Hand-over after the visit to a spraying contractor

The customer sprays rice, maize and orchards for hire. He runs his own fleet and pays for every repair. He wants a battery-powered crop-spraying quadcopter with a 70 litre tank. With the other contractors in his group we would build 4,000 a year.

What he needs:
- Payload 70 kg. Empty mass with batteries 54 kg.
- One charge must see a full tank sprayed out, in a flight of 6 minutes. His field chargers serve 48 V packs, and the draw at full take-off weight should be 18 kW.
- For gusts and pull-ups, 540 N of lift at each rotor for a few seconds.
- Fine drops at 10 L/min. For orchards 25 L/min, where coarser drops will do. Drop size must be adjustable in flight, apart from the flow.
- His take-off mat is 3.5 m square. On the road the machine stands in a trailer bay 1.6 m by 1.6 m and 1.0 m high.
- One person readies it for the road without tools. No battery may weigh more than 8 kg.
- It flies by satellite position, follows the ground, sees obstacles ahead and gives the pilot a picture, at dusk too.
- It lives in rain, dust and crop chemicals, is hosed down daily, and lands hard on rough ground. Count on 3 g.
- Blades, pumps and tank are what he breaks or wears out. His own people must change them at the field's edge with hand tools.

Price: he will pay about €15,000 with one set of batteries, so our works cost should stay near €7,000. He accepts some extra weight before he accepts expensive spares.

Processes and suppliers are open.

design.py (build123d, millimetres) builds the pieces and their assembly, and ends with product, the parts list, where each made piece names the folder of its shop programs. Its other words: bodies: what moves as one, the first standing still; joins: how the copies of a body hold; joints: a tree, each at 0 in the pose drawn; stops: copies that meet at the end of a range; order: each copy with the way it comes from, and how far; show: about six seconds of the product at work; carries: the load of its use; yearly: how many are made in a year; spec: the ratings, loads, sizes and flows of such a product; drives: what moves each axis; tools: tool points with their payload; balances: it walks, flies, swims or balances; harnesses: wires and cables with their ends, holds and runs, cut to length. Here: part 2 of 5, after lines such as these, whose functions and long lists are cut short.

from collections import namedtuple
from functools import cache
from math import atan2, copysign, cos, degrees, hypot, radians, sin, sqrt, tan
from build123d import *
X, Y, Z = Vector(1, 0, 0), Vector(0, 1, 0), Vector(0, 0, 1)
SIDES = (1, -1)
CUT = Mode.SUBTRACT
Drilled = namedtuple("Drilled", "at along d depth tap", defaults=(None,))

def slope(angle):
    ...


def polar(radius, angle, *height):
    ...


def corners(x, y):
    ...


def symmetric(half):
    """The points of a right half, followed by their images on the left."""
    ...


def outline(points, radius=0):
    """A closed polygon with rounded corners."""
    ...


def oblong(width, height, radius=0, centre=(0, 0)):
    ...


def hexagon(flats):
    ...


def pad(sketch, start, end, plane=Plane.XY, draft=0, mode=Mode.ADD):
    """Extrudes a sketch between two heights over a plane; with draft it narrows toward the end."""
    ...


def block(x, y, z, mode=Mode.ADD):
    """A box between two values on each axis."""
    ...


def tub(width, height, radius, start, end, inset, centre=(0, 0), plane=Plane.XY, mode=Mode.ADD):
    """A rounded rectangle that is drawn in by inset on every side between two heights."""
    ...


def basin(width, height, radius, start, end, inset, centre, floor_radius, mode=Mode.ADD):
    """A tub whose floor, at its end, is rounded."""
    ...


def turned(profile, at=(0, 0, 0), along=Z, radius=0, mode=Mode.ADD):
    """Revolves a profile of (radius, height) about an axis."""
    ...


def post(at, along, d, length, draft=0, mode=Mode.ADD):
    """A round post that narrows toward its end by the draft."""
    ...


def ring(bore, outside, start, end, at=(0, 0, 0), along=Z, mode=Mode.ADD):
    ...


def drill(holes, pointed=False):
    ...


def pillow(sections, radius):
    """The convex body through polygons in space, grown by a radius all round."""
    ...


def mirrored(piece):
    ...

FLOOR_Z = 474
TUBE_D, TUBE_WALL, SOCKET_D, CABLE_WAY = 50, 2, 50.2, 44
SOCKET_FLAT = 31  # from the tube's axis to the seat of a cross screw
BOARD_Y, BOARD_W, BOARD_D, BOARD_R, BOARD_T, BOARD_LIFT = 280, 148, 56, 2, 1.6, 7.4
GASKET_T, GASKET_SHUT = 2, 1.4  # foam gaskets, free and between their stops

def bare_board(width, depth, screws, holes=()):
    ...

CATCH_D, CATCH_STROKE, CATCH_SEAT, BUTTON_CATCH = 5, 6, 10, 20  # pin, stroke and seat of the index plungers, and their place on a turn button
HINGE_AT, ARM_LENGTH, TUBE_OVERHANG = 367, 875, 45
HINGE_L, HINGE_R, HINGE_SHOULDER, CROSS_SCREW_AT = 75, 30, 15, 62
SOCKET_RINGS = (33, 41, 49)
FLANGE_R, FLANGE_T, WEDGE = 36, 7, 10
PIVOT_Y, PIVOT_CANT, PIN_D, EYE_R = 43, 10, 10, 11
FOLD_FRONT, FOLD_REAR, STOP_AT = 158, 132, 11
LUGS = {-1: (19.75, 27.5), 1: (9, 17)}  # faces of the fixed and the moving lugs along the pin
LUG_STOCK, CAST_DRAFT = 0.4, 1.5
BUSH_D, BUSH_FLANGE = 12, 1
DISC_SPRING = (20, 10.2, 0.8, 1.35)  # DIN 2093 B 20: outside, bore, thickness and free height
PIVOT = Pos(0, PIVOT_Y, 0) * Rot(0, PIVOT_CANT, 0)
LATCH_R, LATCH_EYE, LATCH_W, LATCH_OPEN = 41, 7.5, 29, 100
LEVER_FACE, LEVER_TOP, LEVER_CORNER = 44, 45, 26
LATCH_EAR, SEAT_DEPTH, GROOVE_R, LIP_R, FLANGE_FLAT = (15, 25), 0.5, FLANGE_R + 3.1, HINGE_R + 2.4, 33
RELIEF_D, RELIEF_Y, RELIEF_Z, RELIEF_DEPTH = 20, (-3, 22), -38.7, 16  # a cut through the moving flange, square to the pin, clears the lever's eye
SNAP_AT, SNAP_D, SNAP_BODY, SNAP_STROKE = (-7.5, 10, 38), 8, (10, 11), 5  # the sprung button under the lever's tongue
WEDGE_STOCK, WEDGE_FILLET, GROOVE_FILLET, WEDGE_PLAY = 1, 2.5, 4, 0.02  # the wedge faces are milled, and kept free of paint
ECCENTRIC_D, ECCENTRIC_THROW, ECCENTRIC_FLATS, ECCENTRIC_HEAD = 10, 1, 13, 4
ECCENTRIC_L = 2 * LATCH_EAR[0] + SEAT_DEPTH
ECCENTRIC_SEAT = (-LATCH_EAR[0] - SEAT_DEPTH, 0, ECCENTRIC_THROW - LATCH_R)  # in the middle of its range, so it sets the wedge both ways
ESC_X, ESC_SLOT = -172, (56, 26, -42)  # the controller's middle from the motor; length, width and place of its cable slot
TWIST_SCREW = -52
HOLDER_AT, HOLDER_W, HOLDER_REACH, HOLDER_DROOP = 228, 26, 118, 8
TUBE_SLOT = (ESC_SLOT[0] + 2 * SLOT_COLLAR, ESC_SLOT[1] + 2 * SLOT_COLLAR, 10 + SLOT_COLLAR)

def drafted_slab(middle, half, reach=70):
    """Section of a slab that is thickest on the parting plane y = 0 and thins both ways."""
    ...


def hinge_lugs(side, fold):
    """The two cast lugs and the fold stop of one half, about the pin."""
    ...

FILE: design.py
@cache
def latch_seats():
    """The ear for the lever's pivot under the tube, and the boss for its button on top."""
    x, y, top = SNAP_AT
    with BuildPart() as ear:
        pad(outline([(-10, -TUBE_D / 2), (-7, 0.6 - LATCH_R - 6), (0, -LATCH_R - 6), (7, 0.6 - LATCH_R - 6), (10, -TUBE_D / 2)], 4), 0, -HINGE_L, Plane.YZ)
        pad(drafted_slab(-sum(LATCH_EAR) / 2, (LATCH_EAR[1] - LATCH_EAR[0]) / 2), -HINGE_L, HINGE_L, mode=Mode.INTERSECT)
    with BuildPart() as boss:
        pad(oblong(-2 * x - 0.4, 17, 2, (x - 0.2, top - 8.5)), 0, -y - 7.5, Plane.XZ, CAST_DRAFT)
    return [ear.part, boss.part]


def wedge_face(radius):
    """How far a flange's wedge face lies from the mating face."""
    return FLANGE_T + (FLANGE_R - radius) * slope(WEDGE)


def wedge_ball(radius, way, play=0):
    """Place along the tube of a fillet's centre that lies on a radius, behind the wedge face (way 1) or before it (way -1)."""
    return wedge_face(radius) + play + (WEDGE_FILLET if way > 0 else -GROOVE_FILLET) / cos(radians(WEDGE))


def half_round(sketch, mode=Mode.ADD, past=0):
    """Revolves a section of (place along the tube, minus the radius) round the latch's side of the tube."""
    revolve(sketch.rotate(Axis.X, -90 - past), Axis.X, 180 + 2 * past, mode=mode)


@cache
def hinge_casting(side, fold, stock=WEDGE_STOCK):
    """The fixed half (side -1) or the moving half (side 1) as cast; its mating face is milled to x = 0."""
    neck = wedge_face(HINGE_R)
    with BuildPart() as half:
        turned([(0, -stock), (FLANGE_R, -stock), (FLANGE_R, FLANGE_T), (HINGE_R, neck), (HINGE_R - 1.5, HINGE_L), (0, HINGE_L)], along=side * X)
        half_round(outline([(side * x, -r) for r in (HINGE_R - 1, FLANGE_R) for x in (1, wedge_face(r) + WEDGE_STOCK)[::1 if r < HINGE_R else -1]]))
        block((-HINGE_L, HINGE_L), (HINGE_R + 0.5, FLANGE_R), (-FLANGE_R, FLANGE_R), CUT)
        for body in hinge_lugs(side, fold):
            add(PIVOT * body)
        block((-side * stock, -side * HINGE_L), (-1, PIVOT_Y - EYE_R + 0.2), (-HINGE_L, HINGE_L), CUT)
        block((0, -side * HINGE_L), (HINGE_R + 0.5, PIVOT_Y - EYE_R + 0.2), (-HINGE_L, HINGE_L), CUT)
        for way in SIDES:
            post((side * CROSS_SCREW_AT, way * 25, 0), way * Y, 13, SOCKET_FLAT - 25, 5)
        pad(outline([(0, -FLANGE_FLAT)] + symmetric([(24, 24 * slope(2) - FLANGE_FLAT), (24, -LATCH_R)])), -HINGE_L, HINGE_L, Plane.YZ, mode=CUT)
        if side < 0:
            add(latch_seats())
            for x in SOCKET_RINGS:
                turned([(r, x + u) for u, r in symmetric([(2.6, HINGE_R - 2), (1.4, HINGE_R + 1)])], along=-X)
            post(ECCENTRIC_SEAT, X, ECCENTRIC_D + 3.5, SEAT_DEPTH, mode=CUT)
        way_r, cored = CABLE_WAY / 2, SOCKET_D / 2 - 0.4
        turned([(0, -1), (way_r + 3, -1), (way_r, 2), (way_r + 0.2, HINGE_SHOULDER + 0.4), (cored - 1.5, HINGE_SHOULDER + 0.4), (cored, HINGE_L - 1.2), (cored + 1.2, HINGE_L), (0, HINGE_L)], along=side * X, mode=CUT)
    return half.part


def hinge_holes(side):
    holes = [Drilled((side * CROSS_SCREW_AT, way * SOCKET_FLAT, 0), -way * Y, 5, 7, "through") for way in SIDES]
    return holes + [Drilled((-LATCH_EAR[0], 0, ECCENTRIC_SEAT[2]), -X, 5, LATCH_EAR[1] - LATCH_EAR[0], "through")] * (side < 0)


FLANGE_BALLS, GROOVE_BALLS = (HINGE_R + WEDGE_FILLET, FLANGE_R + 2), (LIP_R - 1, GROOVE_R - GROOVE_FILLET - 0.1)  # radii of the fillets' centres


@cache
def hinge_half(side, fold=FOLD_FRONT):
    inner, outer = LUGS[side]
    with BuildPart() as half:
        add(hinge_casting(side, fold, 0))
        if side > 0:
            with BuildSketch(mode=Mode.PRIVATE) as relief:
                SlotArc(Edge.make_line(*((y, RELIEF_Z) for y in RELIEF_Y)), RELIEF_D)
            pad(relief.sketch, 0, RELIEF_DEPTH, Plane((0, 0, 0), Y, PIVOT.x_axis.direction), mode=CUT)
        with BuildSketch(mode=Mode.PRIVATE) as milled:
            SlotArc(Edge.make_line(*((side * wedge_ball(r, 1), -r) for r in FLANGE_BALLS)), 2 * WEDGE_FILLET)
        half_round(milled.sketch, CUT, 0.5)
        if side < 0:
            low, high = (Vector(-wedge_ball(r, 1), 0, r) for r in FLANGE_BALLS)
            with Locations(Plane(low, z_dir=high - low)):
                Sphere(WEDGE_FILLET - WEDGE_PLAY, -90, 0, align=None, mode=CUT)  # the cutter runs out in the button's boss
            post(low, high - low, 2 * (WEDGE_FILLET - WEDGE_PLAY), 10, mode=CUT)
            drill([Drilled(SNAP_AT, -Z, *SNAP_BODY)])
        post((side * HINGE_SHOULDER, 0, 0), side * X, SOCKET_D, HINGE_L, mode=CUT)
        for face, way in [(outer, 1)] + [(inner, -1)] * (side < 0):
            for up in SIDES:
                pad(oblong(60, 2 * EYE_R + 2, 0, (0, 0.5)), up * face, up * (face + 3 * way), Plane(PIVOT), mode=CUT)
        post((PIVOT * Pos(0, 0, -outer)).position, PIVOT.z_axis.direction, PIN_D if side < 0 else BUSH_D, 2 * outer, mode=CUT)
        drill(hinge_holes(side))
    return half.part


def make_fixed_hinge_right():
    return hinge_half(-1)


def make_fixed_hinge_left():
    return mirrored(hinge_half(-1))


def make_moving_hinge_front_right():
    return hinge_half(1)


def make_moving_hinge_front_left():
    return mirrored(hinge_half(1))


def make_moving_hinge_rear_left():
    return hinge_half(1, FOLD_REAR)


def make_moving_hinge_rear_right():
    return mirrored(hinge_half(1, FOLD_REAR))


PIN_L, PIN_HEAD_D, PIN_HEAD_T, PIN_FIT = 2 * LUGS[-1][1] + 0.1, 15, 3, 0.03
KNURL_D, KNURL_L = PIN_D + 0.08, 7  # locks the pin in the upper fixed lug
PIN_TAP = [Drilled((0, 0, -PIN_L), Z, 6, 12, "blind")]


def pin_profile(shank):
    r, head = shank / 2, PIN_HEAD_D / 2
    return [(0, -PIN_L), (r - 0.5, -PIN_L), (r, 0.5 - PIN_L), (r, -KNURL_L - 0.1), (KNURL_D / 2, -KNURL_L), (KNURL_D / 2, 0),
            (head, 0), (head, PIN_HEAD_T - 0.8), (head - 0.8, PIN_HEAD_T), (0, PIN_HEAD_T)]


def make_hinge_pin():
    with BuildPart() as pin:
        turned(pin_profile(PIN_D - PIN_FIT))
        drill(PIN_TAP)
    return pin.part


def make_hinge_bush():
    with BuildPart() as bush:
        ring(PIN_D, DISC_SPRING[0], 0, BUSH_FLANGE)
        ring(PIN_D, BUSH_D + 0.06, -8, 0)
    return bush.part


def make_disc_spring():
    """Drawn free. A nested pair, pressed 0.4 between a lug and a bush, gives 1500 N; two pairs brake the hinge with 5.6 N m, and a folded arm's weight turns it with 2.8."""
    outside, bore, thickness, height = DISC_SPRING
    with BuildPart() as spring:
        turned([(outside / 2, 0), (outside / 2, thickness), (bore / 2, height), (bore / 2, height - thickness)])
    return spring.part


# The tail on the lever's lower eye meets the flange when the lever is open.
TAIL_R, TAIL_ANGLE = 2, -40
TAIL_OPEN = polar(1, LATCH_OPEN + TAIL_ANGLE)
TAIL_REACH = (LATCH_R - FLANGE_FLAT - TAIL_R) / (TAIL_OPEN[1] - TAIL_OPEN[0] * slope(2))
TONGUE = [(0, GROOVE_R), (16, GROOVE_R + 0.4), (21, GROOVE_R + 2.3), (21, GROOVE_R + 3.6), (3.5, GROOVE_R + 4), (0, LEVER_TOP)]  # its ramp pushes the button down
EYE_WEB = [(0, 0), (0, LATCH_EYE), (-22, LATCH_EYE + 0.8), (-22, 0)]
LEVER_HOLES = [Drilled((-LATCH_W / 2, 0, -LATCH_R), X, ECCENTRIC_D, LATCH_W)]
SNAP_HOLES = [Drilled((side * SNAP_AT[0], SNAP_AT[1], GROOVE_R + 4), -Z, SNAP_D + 0.5, 4) for side in SIDES]  # one for each hand of hinge


@cache
def lever_casting():
    """A flat-faced clasp whose wedge groove draws the two hinge flanges together."""
    half, lip, floor, foot = LATCH_W / 2, LIP_R, GROOVE_R, -LATCH_R - LATCH_EYE
    (tail_y, tail_z), lean = polar(TAIL_REACH, TAIL_ANGLE), LEVER_FACE * slope(CAST_DRAFT)
    with BuildPart() as lever:
        with BuildSketch(Plane.YZ) as side:
            add(outline([(0, foot), (0, LEVER_TOP), (-LEVER_FACE, LEVER_TOP - lean), (-LEVER_FACE, foot + lean)]))
            fillet(side.vertices().group_by(Axis.X)[0], LEVER_CORNER)
            Circle(floor, mode=CUT)
            add(outline(TONGUE))
            with Locations((0, -LATCH_R)):
                Circle(LATCH_EYE)
                add(outline(EYE_WEB))
            with Locations((tail_y, tail_z - LATCH_R)):
                Circle(TAIL_R)
            add(outline([(0, foot + 0.1), (tail_y, tail_z - LATCH_R - TAIL_R), (0, -LATCH_R)]))
        extrude(amount=LATCH_W, both=True)
        pad(drafted_slab(0, half), -2 * LATCH_R, 2 * LATCH_R, mode=Mode.INTERSECT)
        with BuildPart():
            half_round(outline(symmetric([(half - 2.2, -lip), (half - 1.3, -floor - 1)])))
            block((-half, half), (-2, 0), (0, LEVER_TOP), CUT)
        half_round(outline(symmetric([(wedge_face(r) - WEDGE_STOCK, -r) for r in (floor, lip - 5)]), GROOVE_FILLET - WEDGE_STOCK), CUT)
        tub(2 * FLANGE_T + 3, 12, 0, 0, -LATCH_EYE, -0.4, (0, 6 - floor), Plane.XZ, CUT)
        post((0, -LEVER_FACE, 0), Y, 8, LEVER_FACE - FLANGE_R, 4, CUT)
    return lever.part


def make_latch_lever():
    with BuildPart() as lever:
        add(lever_casting())
        for side in SIDES:
            with BuildSketch(mode=Mode.PRIVATE) as milled:
                SlotArc(Edge.make_line(*((side * wedge_ball(r, -1, WEDGE_PLAY), -r) for r in GROOVE_BALLS)), 2 * GROOVE_FILLET)
            half_round(milled.sketch, CUT)
        drill(LEVER_HOLES + SNAP_HOLES)
    return lever.part


def eccentric_profile():
    r, head = ECCENTRIC_D / 2 - 0.07, 7.7
    return [(0, -ECCENTRIC_L), (r - 0.4, -ECCENTRIC_L), (r, 0.4 - ECCENTRIC_L), (r, 0), (head, 0), (head, ECCENTRIC_HEAD), (0, ECCENTRIC_HEAD)]


ECCENTRIC_HOLE = [Drilled((ECCENTRIC_THROW, 0, ECCENTRIC_HEAD), -Z, 5.2, ECCENTRIC_HEAD + ECCENTRIC_L)]


def make_latch_eccentric():
    """The lever's pivot. It is turned until the wedge has no play, and then clamped by its screw."""
    with BuildPart() as eccentric:
        turned(eccentric_profile())
        pad(hexagon(ECCENTRIC_FLATS), -ECCENTRIC_L, ECCENTRIC_HEAD, mode=Mode.INTERSECT)
        drill(ECCENTRIC_HOLE)
    return eccentric.part


def make_snap_body():
    """Press-in spring plunger; z = 0 is its mouth."""
    d, length = SNAP_BODY
    with BuildPart() as body:
        post((0, 0, -length), Z, d + 0.09, length - 0.4)
        post((0, 0, 0), -Z, SNAP_D + 0.1, length - 1, mode=CUT)
        post((0, 0, 1 - length), Z, d - 1, SNAP_STROKE + 1, mode=CUT)
    return body.part


def make_snap_button():
    d, length = SNAP_BODY
    foot = SNAP_STROKE + 1 - length
    with BuildPart() as button:
        post((0, 0, foot), Z, SNAP_D, SNAP_STROKE - foot)
        fillet(button.edges().sort_by(Axis.Z)[-1], 1)
        post((0, 0, foot), Z, d - 1.2, 1)
    return button.part


def make_catch_body():
    """Index plunger; z = 0 is its seat, and the pin points to -z."""
    with BuildPart() as body:
        pad(hexagon(12), 0, 12)
        post((0, 0, 0), -Z, 10, CATCH_SEAT - 0.5)
        post((0, 0, -CATCH_SEAT), Z, CATCH_D + 0.1, 30, mode=CUT)
        post((0, 0, 0), Z, 7.2, 3 + CATCH_STROKE, mode=CUT)
    return body.part


def make_catch_pin():
    r, tip = CATCH_D / 2, 0.5 - CATCH_SEAT - CATCH_STROKE
    with BuildPart() as pin:
        turned([(0, tip), (r - 0.6, tip), (r, tip + 0.6), (r, 1), (3.5, 1), (3.5, 3), (r, 3), (r, 12), (5, 12), (5, 17), (9, 20), (9, 23), (7, 25), (0, 25)])
    return pin.part


HOLDER_EAR = (36, 1, 5)  # screw from the tube's axis, half slit and half width
HOLDER_HOLES = [Drilled((-HOLDER_EAR[0], HOLDER_EAR[2], 0), -Y, 4.5, 2 * HOLDER_EAR[2])]


def make_blade_holder(holes=HOLDER_HOLES):
    """A slit collar round the tube with a prong; z lies along the tube."""
    # For the road the folded blades are strapped to the prong; the strap is left off
    screw, slit, ear = HOLDER_EAR
    with BuildPart() as holder:
        pad(outline([(25, -2.3), (HOLDER_REACH, -1.8), (HOLDER_REACH, 1.8), (25, 2.3)]), 0, HOLDER_W / 2, draft=1)
        pad(outline([(30, HOLDER_W / 2), (HOLDER_REACH, 5), (HOLDER_REACH, HOLDER_W / 2)]), -5, 5, Plane.XZ, mode=CUT)
        pad(outline([(24, -12), (HOLDER_REACH - 1, -3.5), (HOLDER_REACH - 1, 3.5), (24, 12)]), 0, 1.5)
        post((0, 0, 0), Z, TUBE_D + 7.5, HOLDER_W / 2, 1)
        tub(18, 2 * ear, 0, 0, 8, 0.1, (2 - screw, 0))
        tub(26, 2 * slit, 0, 0, HOLDER_W / 2, -0.15, (3 - screw, 0), mode=CUT)
        post((0, 0, 0), Z, TUBE_D, HOLDER_W / 2, -0.55, CUT)
        mirror(about=Plane.XY)
        drill(holes)
    return holder.part


# ---------------------------------------------------------------- Arm tips
# The origin lies on the tube's axis, under the motor.

MOUNT_SPAN, MOUNT_TOP, MOUNT_FOOT, MOUNT_HALF, MOUNT_FLANGE = (-66, TUBE_OVERHANG), 36, -50, 28.5, (42, 7)
MOUNT_SLIT, MOUNT_EAR, MOUNT_SOLE = 2, 8.5, 6
PINCH_SCREWS, PINCH_Z = (-40, 28), -36
MOTOR_PCD = 80
MOTOR_SCREWS = [polar(MOTOR_PCD / 2, angle) for angle in (60, 120, 240, 300)]
BEARING_BORE, BEARING_D, BEARING_W, PILOT_DEPTH = 20, 42, 12, 2  # ball bearing 6004
HANGER_X, HANGER_SCREWS, HANGER_W, HANGER_D, HANGER_T = -20, corners(35, 20), 86, 57, 3.5
SPOILER_W, SPOILER_TOP, SPOILER_FOOT, SPOILER_D = 64, 34, -80, 36
SPOILER_SCREWS = [(-23, 25), (23, 25)]
STUB_W, STUB_D, STUB_L, STUB_TAPER, STUB_SCREW = 54, 48, 100, 4, -93
GUARD_R, GUARD_TOP, GUARD_FOOT, GUARD_ANGLE, GUARD_SCREW_R, GUARD_T = 80, 68, -48, 105, 64, 4.5
GUARD_SLOT = (6, 44, 2.9, (0, 26))  # width, height, corner and middle
COVER_W, COVER_H, COVER_T, COVER_SCREWS, STUB_COVER = 32, 18, 1.5, (-11, 11), -35
SHELL = 2.5  # wall of the moulded fittings


def mount_section(web=0):
    """As extruded, a web closes the slit."""
    wide, thick = MOUNT_FLANGE
    sole = MOUNT_FOOT + MOUNT_SOLE
    with BuildSketch() as section:
        Circle(MOUNT_HALF)
        add(outline(symmetric([(MOUNT_HALF, -6), (MOUNT_HALF, MOUNT_TOP - thick), (wide, MOUNT_TOP - thick), (wide, MOUNT_TOP)]), 0.8))
        add(outline(symmetric([(MOUNT_HALF, MOUNT_FOOT), (MOUNT_HALF, sole), (MOUNT_EAR, sole), (MOUNT_EAR, -20)]), 1))
        add(oblong(2 * SOCKET_FLAT, 9.6, 0.8))
        Circle(TUBE_D / 2, mode=CUT)
        Rectangle(2 * MOUNT_SLIT, -MOUNT_FOOT - web, align=(Align.CENTER, Align.MAX), mode=CUT)
    return section.sketch


MOUNT_TOP_HOLES = [Drilled((x, y, MOUNT_TOP), -Z, 6.6, MOUNT_FLANGE[1]) for x, y in MOTOR_SCREWS]
MOUNT_HOLES = [Drilled((TWIST_SCREW, side * SOCKET_FLAT, 0), -side * Y, 5, 7, "through") for side in SIDES]
MOUNT_HOLES += [Drilled((x, MOUNT_EAR, PINCH_Z), -Y, 5.5, 2 * MOUNT_EAR) for x in PINCH_SCREWS]
MOUNT_HOLES += [Drilled((HANGER_X + x, y, MOUNT_FOOT), Z, 4, MOUNT_SOLE, "through") for x, y in HANGER_SCREWS]
MOUNT_HOLES += [Drilled((TUBE_OVERHANG, y, z), -X, 4, 10, "blind") for y, z in SPOILER_SCREWS]


def make_motor_mount():
    with BuildPart() as mount:
        pad(mount_section(), *MOUNT_SPAN, Plane.YZ)
        post((0, 0, MOUNT_TOP), -Z, BEARING_D + 0.1, PILOT_DEPTH, mode=CUT)
        drill(MOUNT_TOP_HOLES + MOUNT_HOLES)
    return mount.part


def make_spoiler():
    """Hangs at the tube's end and covers its bung; z points outward and y up."""
    height, middle = SPOILER_TOP - SPOILER_FOOT, (0, (SPOILER_TOP + SPOILER_FOOT) / 2)
    with BuildPart() as spoiler:
        basin(SPOILER_W, height, 8, 0, SPOILER_D, 1.5, middle, 1.5 * SHELL)
        basin(SPOILER_W - 2 * SHELL, height - 2 * SHELL, 8 - SHELL, 0, SPOILER_D - SHELL, 1.5, middle, SHELL / 2, CUT)
        for y in (-27, -54):
            tub(SPOILER_W - 4, 2.2, 0, SPOILER_D - SHELL, 0, 0.35, (0, y))
        for x, y in SPOILER_SCREWS:
            post((x, y, SPOILER_D - SHELL), -Z, 14.8, SPOILER_D - SHELL, 0.6)
            post((x, y, SPOILER_D), -Z, 9.4, SPOILER_D - 3, 0.6, CUT)
        drill([Drilled((x, y, 0), Z, 4.5, 3) for x, y in SPOILER_SCREWS])
    return spoiler.part


def cover_seats(x, y, z, lean):
    """Places of two side covers, on opposite walls that lean outward."""
    return [Plane((x, side * y, z), X, (0, side, -lean)).location for side in SIDES]


def cover_holes(seats, *more):
    return [Drilled((seat * Pos(x, 0, 0)).position, -seat.z_axis.direction, d, depth) for seat in seats for x, d, depth in [*((x, 2.3, 9) for x in COVER_SCREWS), *more]]


def make_side_cover():
    """Blanks the hose port of a front housing, and is the type plate of a controller."""
    with BuildPart() as cover:
        pad(oblong(COVER_W, COVER_H, 4), 0, COVER_T)
        drill([Drilled((x, 0, 0), Z, 3.2, COVER_T) for x in COVER_SCREWS])
    return cover.part


STUB_COVERS = cover_seats(0, STUB_D / 2 + STUB_TAPER * STUB_COVER / STUB_L, STUB_COVER, STUB_TAPER / STUB_L)
STUB_FACE = STUB_D / 2 + STUB_TAPER * STUB_SCREW / STUB_L
STUB_HOLES = [Drilled((0, side * (STUB_FACE + 0.5), STUB_SCREW), -side * Y, 3.2, 4) for side in SIDES] + cover_holes(STUB_COVERS, (0, 14, SHELL + 1))
BUMPER_HOLES = [Drilled((0, side * (STUB_FACE - SHELL), STUB_SCREW + STUB_L), -side * Y, 2.3, 9) for side in SIDES]
STUB_THROAT = -0.8 * STUB_L  # the cap's seat ends here


def make_front_housing(holes=STUB_HOLES):
    """Stands where a front atomiser may be fitted, and keeps the motor off the ground."""
    mouth = STUB_TAPER + SHELL
    with BuildPart() as housing:
        tub(HANGER_W, HANGER_D, 6, 0, -HANGER_T, 0.1)
        tub(STUB_W, STUB_D, 12, 0, -STUB_L, STUB_TAPER)
        with BuildPart(mode=CUT):
            tub(STUB_W - 2 * SHELL, STUB_D - 2 * SHELL, 12 - SHELL, 0, STUB_THROAT, -STUB_TAPER * STUB_THROAT / STUB_L)
            for at in corners(COVER_SCREWS[1], STUB_D / 2 - SHELL):
                tub(6.4, 12, 0, STUB_THROAT, STUB_COVER + 6, 0.5, at, mode=CUT)
        tub(STUB_W - 2 * mouth, STUB_D - 2 * mouth, 12 - mouth, -STUB_L, STUB_THROAT, 0.2, mode=CUT)
        drill([Drilled((x, y, 0), -Z, 4.5, HANGER_T) for x, y in HANGER_SCREWS] + holes)
    return housing.part


def make_housing_cap(holes=BUMPER_HOLES):
    width, depth, corner = STUB_W - 2 * STUB_TAPER, STUB_D - 2 * STUB_TAPER, 12 - STUB_TAPER
    step = 2 * SHELL + 0.2
    with BuildPart() as cap:
        tub(width, depth, corner, 0, -16, 2.5)
        fillet(cap.edges().group_by(Axis.Z)[0], 4)
        tub(width - step, depth - step, corner - SHELL, 0, 18, 0.2)
        with BuildPart(mode=CUT):
            tub(width - step - 3.2, depth - step - 3.2, 3.9, 18, -13, 0.3)
            for side in SIDES:
                tub(5.3, 10, 0, 18, -13, -0.3, (0, side * 16), mode=CUT)
        drill(holes)
    return cap.part


def make_motor_guard():
    """A curved shield ahead of a rear motor; z = 0 is the underside of the motor."""
    r = GUARD_R
    with BuildPart() as guard:
        turned([(r, -GUARD_T), (r + 0.6, GUARD_FOOT), (r + 2.9, GUARD_FOOT), (r + 3.5, -GUARD_T), (r + 3.5, 0), (r + 2.8, GUARD_TOP), (r + 0.7, GUARD_TOP), (r, 0)])
        pad(outline(symmetric([(38, GUARD_FOOT), (60, -GUARD_T / 2), (58, GUARD_TOP)]), 6), 0, 2 * r, Plane.YZ, mode=Mode.INTERSECT)
        pad(oblong(*GUARD_SLOT), 0, 2 * r, Plane.YZ, mode=CUT)
        pad(outline([(55, -23), (r - 4.5, -30), (r + 1.5, -8), (r + 1.5, 8), (r - 4.5, 30), (55, 23)]), -GUARD_T, 0)
        drill([Drilled(polar(GUARD_SCREW_R, side * 15, 0), -Z, 4.5, GUARD_T) for side in SIDES])
    return guard.part


# Speed controller, about its own middle on the tube's axis.
ESC_L, ESC_W, ESC_R, ESC_SEAM, ESC_DECK, ESC_ROOF, ESC_FINS = 164, 80, 8, 38, 46.5, 54.5, 56
HUMP_R, HUMP_ROWS = 9, [(ESC_SEAM, 28, -71, -34), (60, 22, -66, -41)]  # inside its radius: height, half width, and both ends
ESC_SCREWS, ESC_WELL, ESC_CLAMP_GAP, ESC_CLAMP_T = corners(74, 32.5), 42, 0.6, 3.4
ESC_RIBS, ESC_COVER = (-52, 8, 28, 48), (-22, 10)
ESC_BOARD, ESC_BOARD_TOP = (134, 70), 36.5
ESC_BOARD_SCREWS = [(x, side * y) for x, y in ((-62, 17.5), (60, 29.5)) for side in SIDES]
BRIDGE_X, BRIDGE_ROW, BRIDGE_H = (7, 33.8), 22.4, 2.3  # places of the low and the high transistors, pitch of the phases, and height
ESC_PAD = (42, 66, 1.5, sum(BRIDGE_X) / 2)  # length, width, thickness and place of the pad on the transistors' metal tops
ESC_PAD_SHUT = 0.7 * ESC_PAD[2]  # as the lid squeezes it
ESC_FEED, ESC_CAN, WIRE_HOLE = (-33, 6), (-61, 8), 6  # places of the wires on the board
PHASE_PITCH, PHASE_D, PHASE_WINDOW_TOP = 14, 8.9, ESC_ROOF - SHELL - 0.5
PHASE_TERMINALS, TERMINAL_D, TERMINAL_H, TERMINAL_SPIGOT = [(58, k * PHASE_PITCH) for k in (-1, 0, 1)], 11, 3.5, (7, 4)
PHASE_WINDOW, PHASE_Z, TERMINAL_HOLE = 2 * PHASE_PITCH + 13, (ESC_SEAM + PHASE_WINDOW_TOP) / 2, TERMINAL_SPIGOT[0] + 0.2
ESC_RIM, ESC_BOARD_Z, ESC_PAD_TOP = ESC_SEAM - GASKET_SHUT, ESC_BOARD_TOP - BOARD_T, ESC_BOARD_TOP + BRIDGE_H + ESC_PAD_SHUT
ESC_COVERS = cover_seats(ESC_COVER[0], ESC_W / 2 - 0.7 * (1 - ESC_COVER[1] / ESC_RIM), ESC_COVER[1], 0.7 / ESC_RIM)
ESC_HOLES = cover_holes(ESC_COVERS)


def make_controller_tray(holes=ESC_HOLES):
    """The board is screwed in from above. Two ribs back it against the thermal pad, and four collars stop the lid on its gasket."""
    with BuildPart() as tray:
        tub(ESC_L, ESC_W, ESC_R, ESC_RIM, 0, 0.7)
        for x in ESC_RIBS:
            tub(2.8, ESC_W + 3, 0.9, ESC_RIM, 0, 0.5, (x, 0))
        with BuildPart(mode=CUT):
            tub(ESC_L - 2 * SHELL, ESC_W - 2 * SHELL, ESC_R - SHELL, ESC_RIM, SHELL, 0.7)
            for x in COVER_SCREWS:
                tub(5.6, ESC_W, 0, 0, ESC_COVER[1] + 3.5, 0.2, (ESC_COVER[0] + x, 0), mode=CUT)
            post((-ESC_L, 0, 0), X, TUBE_D + 2 * SHELL, 2 * ESC_L, mode=CUT)
            for x, y in ESC_SCREWS:
                tub(24, 24, 5, 0, ESC_RIM, 0.4, (x + copysign(7, x), y + copysign(7, y)), mode=CUT)
        for x in BRIDGE_X:
            tub(2.4, 40, 0, 10, ESC_BOARD_Z, 0.3, (x, 0))
        for x, y in ESC_BOARD_SCREWS:
            post((x, y, ESC_BOARD_Z), -Z, 6.4, ESC_BOARD_Z - 1, -0.6)
            post((x, y, ESC_BOARD_Z), -Z, 2.4, 13.5, 0.5, CUT)
            if abs(y) > TUBE_D / 2:
                post((x, y, 0), Z, 3.6, ESC_BOARD_Z - 16, 0.6, CUT)
        post((-ESC_L, 0, 0), X, TUBE_D, 2 * ESC_L, mode=CUT)
        with BuildPart():
            tub(*(size - 0.2 for size in TUBE_SLOT), 30, 15, 0.2, (ESC_SLOT[2], 0))
            ring(TUBE_D - 2 * TUBE_WALL - 0.5, TUBE_D + SHELL, -ESC_L, ESC_L, along=X, mode=Mode.INTERSECT)
        tub(*ESC_SLOT[:2], 10, 30, 15, 0.2, (ESC_SLOT[2], 0), mode=CUT)
        for x, y in ESC_SCREWS:
            post((x, y, ESC_RIM), Z, 7.4, GASKET_SHUT)
            post((x, y, 0), Z, 5.3, ESC_SEAM, 0.6, CUT)
        drill(holes)
    return tray.part


def make_controller_gasket():
    (x, y), end, side = ESC_SCREWS[0], ESC_L / 2 - 4, ESC_W / 2 - 4
    with BuildPart() as gasket:
        pad(oblong(ESC_L, ESC_W, ESC_R), 0, GASKET_T)
        pad(outline(symmetric([(x - 7.2, -side), (x - 7.2, 7.2 - y), (end, 7.2 - y), (end, y - 7.2), (x - 7.2, y - 7.2), (x - 7.2, side)]), 3), 0, GASKET_T, mode=CUT)
        drill([Drilled((*at, 0), Z, 7.6, GASKET_T) for at in ESC_SCREWS])
    return gasket.part


def make_controller_clamp():
    top = -ESC_CLAMP_GAP
    with BuildPart() as clamp:
        post((-ESC_L / 2, 0, 0), X, TUBE_D + 2 * SHELL, ESC_L)
        for x in (-62, -21, 21, 62):
            turned([(0, x - 1.5), (TUBE_D / 2, x - 1.3), (33, x - 0.8), (33, x + 0.8), (TUBE_D / 2, x + 1.3), (0, x + 1.5)], along=X)
        block((-ESC_L, ESC_L), (-ESC_W, ESC_W), (top, top - ESC_CLAMP_T))
        tub(ESC_L - 1.4, ESC_W - 1.4, ESC_R - 0.7, top, -40, 0.7, mode=Mode.INTERSECT)
        post((-ESC_L, 0, 0), X, TUBE_D, 2 * ESC_L, mode=CUT)
        drill([Drilled((x, y, 0), -Z, 4.5, 5) for x, y in ESC_SCREWS])
    return clamp.part


def controller_form(inset):
    """The lid's outer body, drawn in by inset: a hump over the feed, a low deck, and a hood over the motor's wires."""
    with BuildPart() as form:
        block((-ESC_L, ESC_L), (-ESC_W, ESC_W), (0, ESC_DECK - inset))
        tub(60 - 2 * inset, 56 - 2 * inset, 8 - inset, ESC_SEAM, ESC_ROOF - inset, 1, (76, 0))
        fillet(form.edges().group_by(Axis.Z)[-1], 3.5 - inset)
        add(pillow([[(x, y, z) for y, x in symmetric([(half - 15, start), (half, start + 15), (half, end)])] for z, half, start, end in HUMP_ROWS], HUMP_R - inset))
        pad(oblong(ESC_L - 2 * inset, ESC_W - 2 * inset, ESC_R - inset), ESC_SEAM, 2 * ESC_SEAM, draft=2.4, mode=Mode.INTERSECT)
    return form.part


def make_controller_lid():
    """The finned heat sink; its deck is sunk down to the pad on the bridge."""
    ceiling, (length, width, _, middle) = ESC_DECK - SHELL, ESC_PAD
    with BuildPart() as lid:
        add(controller_form(0))
        tub(length - 2, width - 3, 3, ESC_DECK, ESC_PAD_TOP + SHELL, 0.5, (middle, 0), mode=CUT)
        with GridLocations(0, 8, 1, 7):
            tub(72, 3, 1.4, ESC_PAD_TOP + SHELL, ESC_FINS, 0.65, (8.5, 0))
        with BuildPart(mode=CUT):
            add(controller_form(SHELL))
            tub(length + 3, width + 2, 5, ceiling, ESC_PAD_TOP, 0.5, (middle, 0), mode=CUT)
            with Locations(ESC_SCREWS):
                post((0, 0, ESC_SEAM), Z, 12.2, ESC_SEAM, -3, CUT)
        with Locations(ESC_SCREWS):
            turned([(0, ESC_SEAM), (2.25, ESC_SEAM), (2.4, ESC_WELL), (4, ESC_WELL), (4.5, ESC_ROOF), (0, ESC_ROOF)], mode=CUT)
        tub(10, PHASE_WINDOW + 1.4, 0, ESC_SEAM, PHASE_WINDOW_TOP, 0.7, (ESC_L / 2, 0), mode=CUT)
    return lid.part


def make_phase_grommet():
    """Two of these halves close round the motor's wires and fill the lid's window, with some rubber to spare; y is the height."""
    width, height = PHASE_WINDOW + 1.8, PHASE_WINDOW_TOP - PHASE_Z
    with BuildPart() as grommet:
        block((-width / 2, width / 2), (0, height + 0.3), (0, 3))
        block((-width / 2 - 1.5, width / 2 + 1.5), (0, height + 1), (3, 4.5))
        drill([Drilled((y, 0, 0), Z, PHASE_D, 4.5) for _, y in PHASE_TERMINALS])
    return grommet.part


def make_controller_board():
    feeds = [((ESC_FEED[0], side * ESC_FEED[1]), WIRE_HOLE) for side in SIDES]
    return bare_board(*ESC_BOARD, ESC_BOARD_SCREWS, feeds + [(at, TERMINAL_HOLE) for at in PHASE_TERMINALS])


TERMINAL_TAP = [Drilled((0, 0, TERMINAL_H), -Z, 5, TERMINAL_H + TERMINAL_SPIGOT[1], "through")]


def make_phase_terminal():
    with BuildPart() as nut:
        post((0, 0, 0), Z, TERMINAL_D, TERMINAL_H)
        post((0, 0, 0), -Z, *TERMINAL_SPIGOT)
        drill(TERMINAL_TAP)
    return nut.part


def make_thermal_pad():
    with BuildPart() as sheet:
        pad(oblong(*ESC_PAD[:2], 3, (ESC_PAD[3], 0)), 0, ESC_PAD[2])
    return sheet.part


# ---------------------------------------------------------------- Motors
# Heights count from the underside of the base.

MOTOR_D, BASE_FLOOR, BASE_RIM = 150, 3, 15
TOWER_D, TOWER_TOP, TOWER_LIP = 51, 61, 36
SPACER_L = 18
BEARING_Z = (SPACER_L - PILOT_DEPTH, 2 * SPACER_L - PILOT_DEPTH + BEARING_W)
STACK_TOP = BEARING_Z[1] + BEARING_W
STATOR_D, STATOR_BORE, STATOR_Z, STATOR_H, SLOTS = 136, 96, 22, 30, 36
MAGNETS, AIR_GAP, YOKE_BORE, YOKE_Z = 42, 0.6, 144, (18, 61)
BELL_WEB, BELL_TOP, BELL_PAD, BELL_PAD_D, BELL_NOSE_D, BELL_SPIGOT = 64, 68, 80, 56, 26, 8
BELL_WINDOWS = (6, 40, 60, 14)  # count, inner and outer radius, width of a spoke
SHAFT_HEAD_D, SHAFT_HEAD_T, SHAFT_PRESS = 28, 4, 0.07  # the bell is warmed to take the shaft
SHAFT_D, TOWER_BORE = BEARING_BORE + 0.01, BEARING_D - 0.02  # k5 and N7
HUB_SCREWS = [polar(22, 45 + 90 * k) for k in range(4)]
BASE_TAPS = [Drilled((x, y, 0), Z, 6, 11, "blind") for x, y in MOTOR_SCREWS]
BASE_TAPS += [Drilled(polar(GUARD_SCREW_R, side * (GUARD_ANGLE + turn), 0), Z, 4, 10, "through") for side in SIDES for turn in (-15, 15)]

@cache
def base_casting():
    seat, rim, top = STATOR_BORE / 2, MOTOR_D / 2, STATOR_Z + STATOR_H
    with BuildPart() as base:
        turned([(0, 0), (rim, 0), (rim - 0.5, BASE_RIM), (rim - 2.8, BASE_RIM), (rim - 3.5, BASE_FLOOR), (seat + 2.6, BASE_FLOOR), (seat + 1.9, STATOR_Z + 0.4), (seat + 0.9, STATOR_Z + 0.4),
                (seat + 0.3, top), (seat - 2.3, top), (seat - 3.5, BASE_FLOOR), (TOWER_D / 2 + 0.8, BASE_FLOOR), (TOWER_D / 2 - 0.6, TOWER_TOP), (0, TOWER_TOP)])
        with PolarLocations(35, 6):
            tub(22, 4.4, 0, BASE_FLOOR, 38, 0.9)
        with PolarLocations(61, 11, -150, 330):
            tub(24, 3.4, 0, BASE_FLOOR, BASE_RIM - 2, 0.55)
        with PolarLocations(61, 10, -135, 300):
            post((0, 0, BASE_FLOOR), -Z, 16, BASE_FLOOR, 6, CUT)
        with Locations([Rot(0, 0, degrees(atan2(y, x))) for x, y in MOTOR_SCREWS]):
            tub(7.5, 11.6, 0, 0, 17.5, 0.75, (MOTOR_PCD / 2 + 3.5, 0))
        for tap in BASE_TAPS:
            post(tap.at, Z, 2 * tap.d, tap.depth + 7 * (tap.tap == "blind"), 2.5)
            post(tap.at, Z, 0.78 * tap.d, 2 * tap.d, 1.5, CUT)
        tub(14, PHASE_WINDOW, 0, BASE_FLOOR, BASE_RIM, -0.7, (2 - rim, 0), mode=CUT)
        cored = BEARING_D / 2 - 0.3
        turned([(0, 0), (cored, 0), (cored - 1.3, STACK_TOP - 0.4), (TOWER_LIP / 2 + 0.3, STACK_TOP - 0.4), (TOWER_LIP / 2, TOWER_TOP), (0, TOWER_TOP)], mode=CUT)
    return base.part


BASE_BORE = [(TOWER_BORE / 2 + 0.5, 0), (TOWER_BORE / 2, 0.5), (TOWER_BORE / 2, STACK_TOP), (TOWER_LIP / 2 - 0.5, STACK_TOP)]
BASE_SEAT = [(STATOR_BORE / 2 - 0.5, STATOR_Z + STATOR_H), (STATOR_BORE / 2, STATOR_Z + STATOR_H - 1), (STATOR_BORE / 2, STATOR_Z), (STATOR_BORE / 2 + 3, STATOR_Z)]


def make_motor_base():
    with BuildPart() as base:
        add(base_casting())
        turned([(0, 0), *BASE_BORE, (0, STACK_TOP)], mode=CUT)
        turned([*BASE_SEAT, (BASE_SEAT[-1][0], BASE_SEAT[0][1])], mode=CUT)
        drill(BASE_TAPS)
    return base.part


STATOR_LEADS = -60  # face of the terminal block


def make_stator():
    with BuildPart() as stator:
        with BuildSketch(Plane.XY.offset(STATOR_Z)):
            Circle(STATOR_D / 2)
            Circle(STATOR_BORE / 2 + 0.02, mode=CUT)
            with PolarLocations(62, SLOTS, 180 / SLOTS):
                Rectangle(18, 2.4, mode=CUT)
        extrude(amount=STATOR_H)
        with Locations((0, 0, STATOR_Z + STATOR_H / 2)), PolarLocations(59.5, SLOTS):
            Box(12, 8.4, STATOR_H + 10)
        block((STATOR_LEADS, STATOR_LEADS + 6), (-PHASE_PITCH - 5, PHASE_PITCH + 5), (BASE_FLOOR + 1, STATOR_Z - 4))
    return stator.part


# Two radial screws carry the torque from the magnet ring to the bell
YOKE_HOLES = [Drilled(Vector(polar(MOTOR_D / 2, angle, YOKE_Z[1] - BELL_SPIGOT / 2)), Vector(polar(-1, angle)), 3.2, 3.2) for angle in (90, 270)]


def make_magnet_ring():
    inside = STATOR_D / 2 + AIR_GAP
    with BuildPart() as rotor:
        ring(YOKE_BORE, MOTOR_D, *YOKE_Z)
        with Locations((0, 0, STATOR_Z + STATOR_H / 2)), PolarLocations(inside + 2, MAGNETS):
            Box(4, 8.4, STATOR_H)
        drill(YOKE_HOLES)
    return rotor.part


def bell_window():
    _, inner, outer, spoke = BELL_WINDOWS
    apex = spoke / 2 / sin(radians(180 / BELL_WINDOWS[0]))
    with BuildSketch() as window:
        Circle(outer)
        Circle(inner, mode=CUT)
        add(outline([(apex, 0)] + [(apex + x, y) for x, y in (polar(90, side * 180 / BELL_WINDOWS[0]) for side in SIDES)]), mode=Mode.INTERSECT)
        fillet(window.vertices(), 7.5)
    return window.sketch


BELL_TAPS = [Drilled((x, y, BELL_PAD), -Z, 5, BELL_PAD - BELL_WEB, "through") for x, y in HUB_SCREWS]
BELL_TAPS += [Drilled(hole.at + hole.along * 2.9, hole.along, 3, 4.7, "through") for hole in YOKE_HOLES]
BELL_BORE, BELL_FIT = SHAFT_D - SHAFT_PRESS, YOKE_BORE + 0.06
BELL_SKIRT = YOKE_Z[1] - BELL_SPIGOT
BELL_UNDERSIDE = [(BELL_NOSE_D / 2 + 1.5, BELL_WEB - 2), (BELL_NOSE_D / 2 + 3.5, BELL_WEB), (65, BELL_WEB), (67.3, BELL_WEB - 2), (68, BELL_SKIRT)]
BELL_CROWN = [(MOTOR_D / 2 - 7, BELL_TOP), (BELL_PAD_D / 2 + 5, BELL_TOP), (BELL_PAD_D / 2 + 1.5, BELL_TOP + 3), (BELL_PAD_D / 2, BELL_PAD)]


def make_motor_bell():
    bore, fit = BELL_BORE / 2, BELL_FIT / 2
    with BuildPart() as bell:
        turned([(bore, STACK_TOP), (BELL_NOSE_D / 2, STACK_TOP), *BELL_UNDERSIDE, (fit - 0.5, BELL_SKIRT), (fit, BELL_SKIRT + 1), (fit, YOKE_Z[1]), (MOTOR_D / 2, YOKE_Z[1]),
                (MOTOR_D / 2, BELL_WEB + 0.5), *BELL_CROWN, (bore + 0.5, BELL_PAD), (bore, BELL_PAD - 0.5)])
        for k in range(BELL_WINDOWS[0]):
            pad(bell_window().rotate(Axis.Z, 360 / BELL_WINDOWS[0] * k), BELL_WEB, BELL_TOP, mode=CUT)
        drill(BELL_TAPS)
    return bell.part


SHAFT_END = BEARING_Z[0] + 0.3
SHAFT_TAP = [Drilled((0, 0, SHAFT_END), Z, 8, 15, "blind")]


def shaft_profile(shank):
    r, head, top = shank / 2, SHAFT_HEAD_D / 2 - 0.05, BELL_PAD + SHAFT_HEAD_T
    return [(0, SHAFT_END), (r - 0.5, SHAFT_END), (r, SHAFT_END + 1), (r, BELL_PAD), (head, BELL_PAD), (head, top - 0.5), (head - 0.5, top), (0, top)]


def make_motor_shaft():
    with BuildPart() as shaft:
        turned(shaft_profile(SHAFT_D))
        drill(SHAFT_TAP)
    return shaft.part


# Bore, outside and length of the turned rings of the bearing stack
OUTER_SPACER, INNER_SPACER, RETAINER = (37, BEARING_D - 0.1, SPACER_L), (BEARING_BORE + 0.15, 25, SPACER_L), (8.5, 26, 4)


def plain_ring(bore, outside, length):
    with BuildPart() as sleeve:
        ring(bore, outside, 0, length)
    return sleeve.part


def make_outer_spacer():
    return plain_ring(*OUTER_SPACER)


def make_inner_spacer():
    return plain_ring(*INNER_SPACER)


def make_shaft_retainer():
    return plain_ring(*RETAINER)


def make_bearing_inner_ring():
    return plain_ring(BEARING_BORE, 27, BEARING_W)


def make_bearing_outer_ring():
    # Balls, cage and seals are drawn as one band on this ring
    with BuildPart() as race:
        ring(35, BEARING_D, 0, BEARING_W)
        ring(27.1, 35, 0.3, BEARING_W - 0.3)
    return race.part


# ---------------------------------------------------------------- Propellers

PROP_D, BLADE_PIVOT, BLADE_BOLT_D = 1524, 50, 10
BLADE_LENGTH = PROP_D / 2 - BLADE_PIVOT
BLADE_ROOT_W, BLADE_ROOT_T, BLADE_SHANK, BLADE_LAND = 48, 13, 32, 0.9
GATE_FLAT = 1  # keeps the gate's scar on the root clear of the hub
HUB_W, HUB_END_W, HUB_T, WASHER_D, WASHER_T = 56, 34, 5, 40, 1.5
HUB_GAP = BLADE_ROOT_T + 2 * WASHER_T
HUB_BLOCK = (2 * BLADE_PIVOT - BLADE_ROOT_W - 0.3, HUB_W)
# Distance from the pivot, leading edge, trailing edge, pitch angle, thickness, camber and rise.
BLADE_ROWS = [(BLADE_SHANK, BLADE_ROOT_W / 2, -BLADE_ROOT_W / 2, 0, BLADE_ROOT_T, 0, 0), (75, 31, -39, 10, 13, 6, 1), (135, 40, -61, 19, 13, 8, 3), (210, 41, -64, 19, 12, 7, 6),
              (330, 36, -56, 14.5, 10, 6, 11), (470, 29, -45, 11.5, 7.5, 4, 17), (600, 21, -35, 9.5, 4.5, 3, 23), (680, 12, -29, 8.5, 2.8, 2, 27), (BLADE_LENGTH, -2, -24, 8, 1.8, 1, 29)]
BLUNT_EDGES = {BLADE_SHANK: BLADE_ROOT_T, BLADE_ROWS[1][0]: 3.7}  # the edges thin out from the root
# Share of the thickness along the chord. It is greatest under the lift
AEROFOIL = {0: 0, 0.05: 0.6, 0.2: 1, 0.5: 0.5, 0.75: 0.12, 1: 0}
SPAR_PLAN = [(-19.5, 6), (-14.5, 14.5), (-6, 20), (32, 20.5), (75, 27), (135, 36), (210, 37), (330, 32), (470, 25), (600, 14), (600, 6), (470, -5), (330, -14),
             (210, -20), (135, -23), (90, -26), (66, -32), (32, -20.5), (-6, -20), (-14.5, -14.5), (-19.5, -6)]  # where the blade is over 4.5 thick
SPAR_EYE, SPAR_KEYS = 17, range(160, 500, 80)


def blade_line(row, face):
    """A curve across a blade from the leading edge back: face 1 is its top, -1 its underside and 0 its mean line."""
    x, lead, trail, angle, thickness, camber, rise = row
    land = BLUNT_EDGES.get(x, BLADE_LAND)
    points = []
    for chord, share in AEROFOIL.items():
        y = lead + chord * (trail - lead)
        depth = land + (thickness - land) * share
        points.append(Vector(x, y, rise + y * slope(angle) + camber * (4 * chord * (1 - chord) - 0.7) + face * depth / 2))
    return Edge.make_spline(points, parameters=list(AEROFOIL))


def blade_section(row, share):
    top, bottom = blade_line(row, share), blade_line(row, -share)
    return Wire([top, Edge.make_line(top @ 1, bottom @ 1), bottom, Edge.make_line(bottom @ 0, top @ 0)])


def blade_form(share=1):
    """The whole blade, or a share of its thickness about the mean surface."""
    with BuildPart() as form:
        with BuildSketch():
            Circle(BLADE_ROOT_W / 2)
            Rectangle(BLADE_SHANK, BLADE_ROOT_W, align=(Align.MIN, Align.CENTER))
            add(oblong(2 * GATE_FLAT, BLADE_ROOT_W, 0, (-BLADE_ROOT_W / 2, 0)), mode=CUT)
        extrude(amount=share * BLADE_ROOT_T / 2, both=True)
        add(Solid.make_loft([blade_section(row, share) for row in BLADE_ROWS]))
    return form.part


@cache
def make_blade_spar_ccw():
    """The first shot of a blade, which is too thick for one. The second shot closes round it, and through its holes."""
    with BuildPart() as spar:
        add(blade_form(1 / 3))
        pad(outline(SPAR_PLAN, 3), -BLADE_ROOT_W, BLADE_ROOT_W, mode=Mode.INTERSECT)
        post((0, 0, -BLADE_ROOT_T / 2), Z, SPAR_EYE, BLADE_ROOT_T)
        drill([Drilled((0, 0, BLADE_ROOT_T / 2), -Z, BLADE_BOLT_D + 0.2, BLADE_ROOT_T)] + [Drilled((x, 8, 0), Z, 4, BLADE_ROOT_W) for x in SPAR_KEYS])
    return spar.part


def make_blade_spar_cw():
    return mirrored(make_blade_spar_ccw())


@cache
def make_blade_ccw():
    """Moulded over its spar, without a seam from the bolt to the tip."""
    with BuildPart() as blade:  # the pins that steady the spar draw back during the shot and leave no holes
        add(blade_form())
        post((0, 0, -BLADE_ROOT_T / 2), Z, SPAR_EYE, BLADE_ROOT_T, mode=CUT)
        add(make_blade_spar_ccw(), mode=CUT)
    return blade.part


def make_blade_cw():
    return mirrored(make_blade_ccw())


HUB_HOLES = [Drilled((x, y, HUB_T), -Z, 5.5, HUB_T) for x, y in HUB_SCREWS]
HUB_PIVOTS = [Drilled((side * BLADE_PIVOT, 0, HUB_T), -Z, BLADE_BOLT_D, HUB_T) for side in SIDES]


def make_hub_plate():
    end, waist = BLADE_PIVOT + 19, HUB_BLOCK[0] / 2
    with BuildPart() as plate:
        pad(outline(symmetric([(waist, -HUB_W / 2), (end, -HUB_END_W / 2), (end, HUB_END_W / 2), (waist, HUB_W / 2)]), 14), 0, HUB_T)
        drill([Drilled((0, 0, 0), Z, SHAFT_HEAD_D + 0.1, HUB_T)] + HUB_HOLES + HUB_PIVOTS)
    return plate.part


def hub_section():
    with BuildSketch() as section:
        add(oblong(HUB_BLOCK[0], HUB_GAP, 0.8, (0, HUB_GAP / 2)))
        add(oblong(20, HUB_GAP - 6, 2, (0, HUB_GAP / 2)), mode=CUT)
    return section.sketch


def make_hub_spacer():
    """Holds the hub plates apart, and stops the folding blades."""
    with BuildPart() as spacer:
        pad(hub_section(), -HUB_W / 2, HUB_W / 2, Plane.XZ)
        drill(HUB_SPACER_HOLES)
    return spacer.part


HUB_SPACER_HOLES = [Drilled((x, y, HUB_GAP), -Z, 5.5, HUB_GAP) for x, y in HUB_SCREWS]


def make_friction_washer():
    return plain_ring(BLADE_BOLT_D + 0.2, WASHER_D, WASHER_T)


# ---------------------------------------------------------------- Tank
# A round keel between two lobes, and two wings with an ear at each tip. Each body is given by its core, inside its radius.

TANK_WALL, TANK_BLEND, WELL_BLEND, SUMP_Z, TANK_PARTING, TANK_TOP = 3, 12, 6, 125, 400, 465
KEEL_R, LOBE_R, WING_R, EAR_R, HULL_TOP, HULL_EDGE = 90, 75, 32, 26, 421, 20
TANK_END, TANK_LEAN, SUMP_HALF, KEEL_SLOPE = 320, 4, 30, 26  # the flat back at the parting, and the keel's flanks from the sump
WING_KNEE, WING_SLOPE, WING_SWEEP, KEEL_SWEEP = (150, 260), 34, 11, 60


def keel(z):
    return SUMP_HALF + (z - SUMP_Z - KEEL_R) / slope(KEEL_SLOPE)


def stern(z):
    return TANK_END - KEEL_R / cos(radians(TANK_LEAN)) - (TANK_PARTING - z) * slope(TANK_LEAN)


def wing(z):
    return WING_KNEE[0] + (z - WING_KNEE[1]) / slope(WING_SLOPE)


# Height and half width; then half width and place of the front, and of the back.
KEEL_ROWS = [(SUMP_Z + KEEL_R, SUMP_HALF, 12, -150, 20, stern(SUMP_Z + KEEL_R)), (234, keel(234), 24, -200, 36, stern(234)), (260, 70, 24, -232, 37, stern(260)), (TANK_PARTING, 74, 24, -237, 37, stern(TANK_PARTING))]
LOBE_ROWS = [(233, 118, 90, -110, 90, 134), (286, 120, 90, -218, 90, 137), (TANK_PARTING, 123, 90, -224, 90, 140)]
WING_ROWS = [(WING_KNEE[1], WING_KNEE[0], 120, -150, 120, 190), (390, wing(390), 120, -162, 120, 198), (TANK_PARTING, 350, 120, -162.5, 120, 198.5), (TANK_TOP - WING_R, 342, 120, -138, 120, 140)]
EAR_ROWS = [(392, 380, 320, -10, 320, 134), (TANK_PARTING, 391, 320, -14, 320, 138), (430, 389, 320, -10, 320, 122)]
WELL_W, WELL_D, WELL_R, WELL_FLOOR, DRAIN_D = 178, 220, 12, 256, 40  # room for the batteries, and its drain through the keel
FILLER_X, FILLER_Y, NECK_H = 265, 8, 24
NECK_D, NECK_BORE, NECK_PITCH, FILLER_HOLE = 138, 127, 6, 132
RIDGE_START, RIDGE_TURNS, RIDGE_CREST, RIDGE_DEPTH, RIDGE_FLANK = 7.5, 2, 2, 2.5, 15  # trapezoidal thread
GROOVE_ROOT, RIDGE_PLAY = 2.5, 0.35  # the threads overlap by 2.15 a side
OUTLET_Y, OUTLET_D, OUTLET_L, OUTLET_HOLE, OUTLET_RING = 128, 36, 22, 32, (33.5, 16)  # bore and place of its O-ring
INSERT_D, INSERT_FLANGE, INSERT_T = 14, 36, 3
RAIL_W, RAIL_BOLTS, BED_W, BED_L = 22, (-60, 60), 46, 170
PORT_Z, STAY_BOLTS, STAY_SEAT = 76, (-21, 21), 22  # the pumps' stays are bolted this far up the keel's flanks
TANK_BACK = Plane((0, TANK_END, TANK_PARTING), -X, (0, cos(radians(TANK_LEAN)), -sin(radians(TANK_LEAN))))
METER_SCREWS, LEVEL_SCREW, LEVEL_AT = [(0, -60), (0, -110)], (0, -148), (0, -182)  # on the tank's back
CAP_D, CAP_WALL, CAP_GASKET = 146, 3, 4

# Landing frame
LEG_D, LEG_WALL, LEG_BEND, LEG_KNEE, LEG_LEAN, SADDLE_T = 32, 2, 64, 205, 11.5, 2.5
REAR_SHOULDER, REAR_KNEE = 130, 140
HOOP_Z = FLOOR_Z - SADDLE_T - LEG_D / 2
FOOT_R, FOOT_L, FOOT_SEAT, FOOT_BOLT = 20, 32, 0, 21
SKID_D, SKID_WALL, SKID_SEAT, SKID_SOCKET, SKID_BOLT = 25, 1.5, 21, 46, 35
GROUND_Z = -100  # the pumps hang 133 above the ground, clear of stones and stubble
LEG_L = (HOOP_Z - FOOT_R - 0.35 - GROUND_Z) / cos(radians(LEG_LEAN))
LEG_DOWN = Vector(sin(radians(LEG_LEAN)), 0, -cos(radians(LEG_LEAN)))
KNEE = Vector(LEG_KNEE, 0, HOOP_Z)
# The right rail lies on the leg's axis, square under the tank's sloping wing.
WING_DOWN = Vector(sin(radians(WING_SLOPE)), 0, -cos(radians(WING_SLOPE)))
RAIL_DROP = INSERT_T + RAIL_W / 2
RAIL_ON_LEG = ((Vector(WING_KNEE[0], 0, WING_KNEE[1]) - KNEE).dot(WING_DOWN) + WING_R + RAIL_DROP) / LEG_DOWN.dot(WING_DOWN)
RAIL = Location(Plane(KNEE + LEG_DOWN * RAIL_ON_LEG, Y, WING_DOWN))
HALF_TURNS = [Rot(0, 0, 0), Rot(0, 0, 180)]
RAIL_SEATS = [turn * RAIL * Pos(x, 0, -RAIL_DROP) for turn in HALF_TURNS for x in RAIL_BOLTS]
METER_SEATS = [TANK_BACK.location * Pos(x, y, 0) for x, y in METER_SCREWS + [LEVEL_SCREW]]
# The right flank of the keel, over the pumps' axis: x runs along the keel, and y down the flank.
KEEL_FLANK = Pos(SUMP_HALF, OUTLET_Y, SUMP_Z + KEEL_R) * Rot(0, 180 - KEEL_SLOPE, 0) * Rot(0, 0, -90) * Pos(0, 0, KEEL_R)
STAY_SEATS = [KEEL_FLANK * Pos(x, -STAY_SEAT, 0) for x in STAY_BOLTS]
ABOUT_PUMPS = [Pos(0, OUTLET_Y, 0) * turn * Pos(0, -OUTLET_Y, 0) for turn in HALF_TURNS]
INSERT_SEATS = RAIL_SEATS + METER_SEATS + [turn * seat for turn in ABOUT_PUMPS for seat in STAY_SEATS]
TANK_HOLES = [Drilled(seat.position, -seat.z_axis.direction, INSERT_D, 2 * TANK_WALL) for seat in INSERT_SEATS]


def tank_body(rows, sweep, radius):
    """The corners of each row are swept back to its sides."""
    return pillow([[(x, y, z) for x, y in symmetric([(nose, front), (half, front + (half - nose) * slope(sweep)), (half, back - (half - tail) * slope(sweep)), (tail, back)])]
                   for z, half, nose, front, tail, back in rows], radius)


@cache
def tank_form(inset):
    """The closed tank, drawn in by inset."""
    well = [[(x * k, y * k, z) for x, y in symmetric([(WELL_W / 2 - WELL_R, WELL_R - WELL_D / 2), (WELL_W / 2 - WELL_R, WELL_D / 2 - WELL_R)])] for z, k in ((WELL_FLOOR + WELL_R, 1), (TANK_TOP + 35, 1.06))]
    with BuildPart() as form:
        add(tank_body(KEEL_ROWS, KEEL_SWEEP, KEEL_R - inset))
        add(tank_body(LOBE_ROWS, 30, LOBE_R - inset))
        fillet(form.edges(Select.NEW), 2 * TANK_BLEND + inset)
        split(bisect_by=Plane.XY.offset(HULL_TOP - inset), keep=Keep.BOTTOM)
        fillet(form.faces().sort_by(Axis.Z)[-1].edges(), HULL_EDGE - inset)
        for rows, sweep, radius in ((WING_ROWS, WING_SWEEP, WING_R), (EAR_ROWS, 20, EAR_R)):
            add(tank_body(rows, sweep, radius - inset))
            fillet(form.edges(Select.NEW), TANK_BLEND + inset)
        add(pillow(well, WELL_R + inset), mode=CUT)
        fillet(form.edges(Select.NEW), WELL_BLEND - inset)
        post((0, 0, SUMP_Z - 1), Z, DRAIN_D + 2 * inset, WELL_FLOOR - SUMP_Z + 2, 3, CUT)
        fillet(form.edges(Select.NEW), WELL_BLEND - inset)
    return form.part


def make_tank():
    with BuildPart() as tank:
        add(tank_form(0))
        add(tank_form(TANK_WALL), mode=CUT)
        drill([Drilled((0, OUTLET_Y, SUMP_Z), Z, OUTLET_HOLE, 2 * TANK_WALL)])
        drill([Drilled((side * FILLER_X, FILLER_Y, TANK_TOP), -Z, FILLER_HOLE, 2 * TANK_WALL) for side in SIDES] + TANK_HOLES)
    return tank.part


def thread_turns(outside, width, start, turns, mode=Mode.ADD):
    """A neck's ridge or a cap's groove, by its outer radius and its width there."""
    depth = RIDGE_DEPTH + 0.4
    section = outline([(r, start + z) for z, r in symmetric([(width / 2, outside), (width / 2 + depth * slope(RIDGE_FLANK), outside - depth)])])
    turn = Solid.sweep((Plane.XZ * section).face(), Edge.make_helix(NECK_PITCH, NECK_PITCH, outside, (0, 0, start)), is_frenet=True)
    for k in range(turns):
        add(Pos(0, 0, k * NECK_PITCH) * turn, mode=mode)


def make_filler_neck():
    """Its flange is spin-welded onto the tank; the ledge inside carries the strainer."""
    r, bore, pilot, flange = NECK_D / 2 - RIDGE_DEPTH, NECK_BORE / 2, FILLER_HOLE / 2 - 0.4, NECK_D / 2 + 2
    with BuildPart() as neck:
        turned([(bore - 2.9, -TANK_WALL), (pilot - 0.3, -TANK_WALL), (pilot, 0), (flange, 0), (flange, 2), (r, 2.6), (r, NECK_H), (bore, NECK_H), (bore - 0.25, 0), (bore - 3, 0)])
        thread_turns(NECK_D / 2, RIDGE_CREST, RIDGE_START, RIDGE_TURNS)
    return neck.part


CAP_SKIRT, CAP_SHUT, CAP_CROWN, CAP_LEDGE, CAP_RELIEF = 22, 0.7 * CAP_GASKET, 3, 0.6, 1.5 * NECK_PITCH
CAP_ROOT = NECK_D / 2 + RIDGE_PLAY
CAP_BORE = CAP_ROOT - RIDGE_DEPTH
CAP_GROOVE = RIDGE_START - NECK_PITCH - NECK_H - CAP_SHUT + 0.3  # the gasket lifts the cap against the ridge's lower flank
VENT_D, VENT_SEAT, VENT_HOLES = 6, 26, [polar(7, 90 * k) for k in range(4)]  # let in 30 litres of air a minute


@cache
def cap_moulding():
    """z = 0 is the face that presses on the gasket."""
    r, bore, seat = CAP_D / 2 - 1, CAP_BORE - 0.3, VENT_SEAT / 2
    with BuildPart() as cap:
        turned([(VENT_D / 2, CAP_CROWN), (seat, CAP_CROWN), (50, 0), (bore, 0), (bore + 0.22, -CAP_SKIRT), (r, -CAP_SKIRT), (r - 0.3, 1), (r - 2.3, CAP_WALL),
                (50, CAP_WALL), (seat, CAP_CROWN + CAP_WALL), (VENT_D / 2, CAP_CROWN + CAP_WALL)])
        drill([Drilled((x, y, CAP_CROWN), Z, 3.5, CAP_WALL) for x, y in VENT_HOLES])
        with PolarLocations(r - 1, 24):
            post((0, 0, -CAP_SKIRT), Z, 4, CAP_SKIRT - 1, 1.2)
    return cap.part


def make_filler_cap():
    # The thread is turned and ends in a relief, in place of an unscrewing core
    with BuildPart() as cap:
        add(cap_moulding())
        post((0, 0, -CAP_LEDGE), -Z, 2 * CAP_BORE, CAP_SKIRT, mode=CUT)
        post((0, 0, -CAP_LEDGE), -Z, 2 * CAP_ROOT + 0.2, CAP_RELIEF - CAP_LEDGE, mode=CUT)
        thread_turns(CAP_ROOT, GROOVE_ROOT, CAP_GROOVE, 3, CUT)
    return cap.part
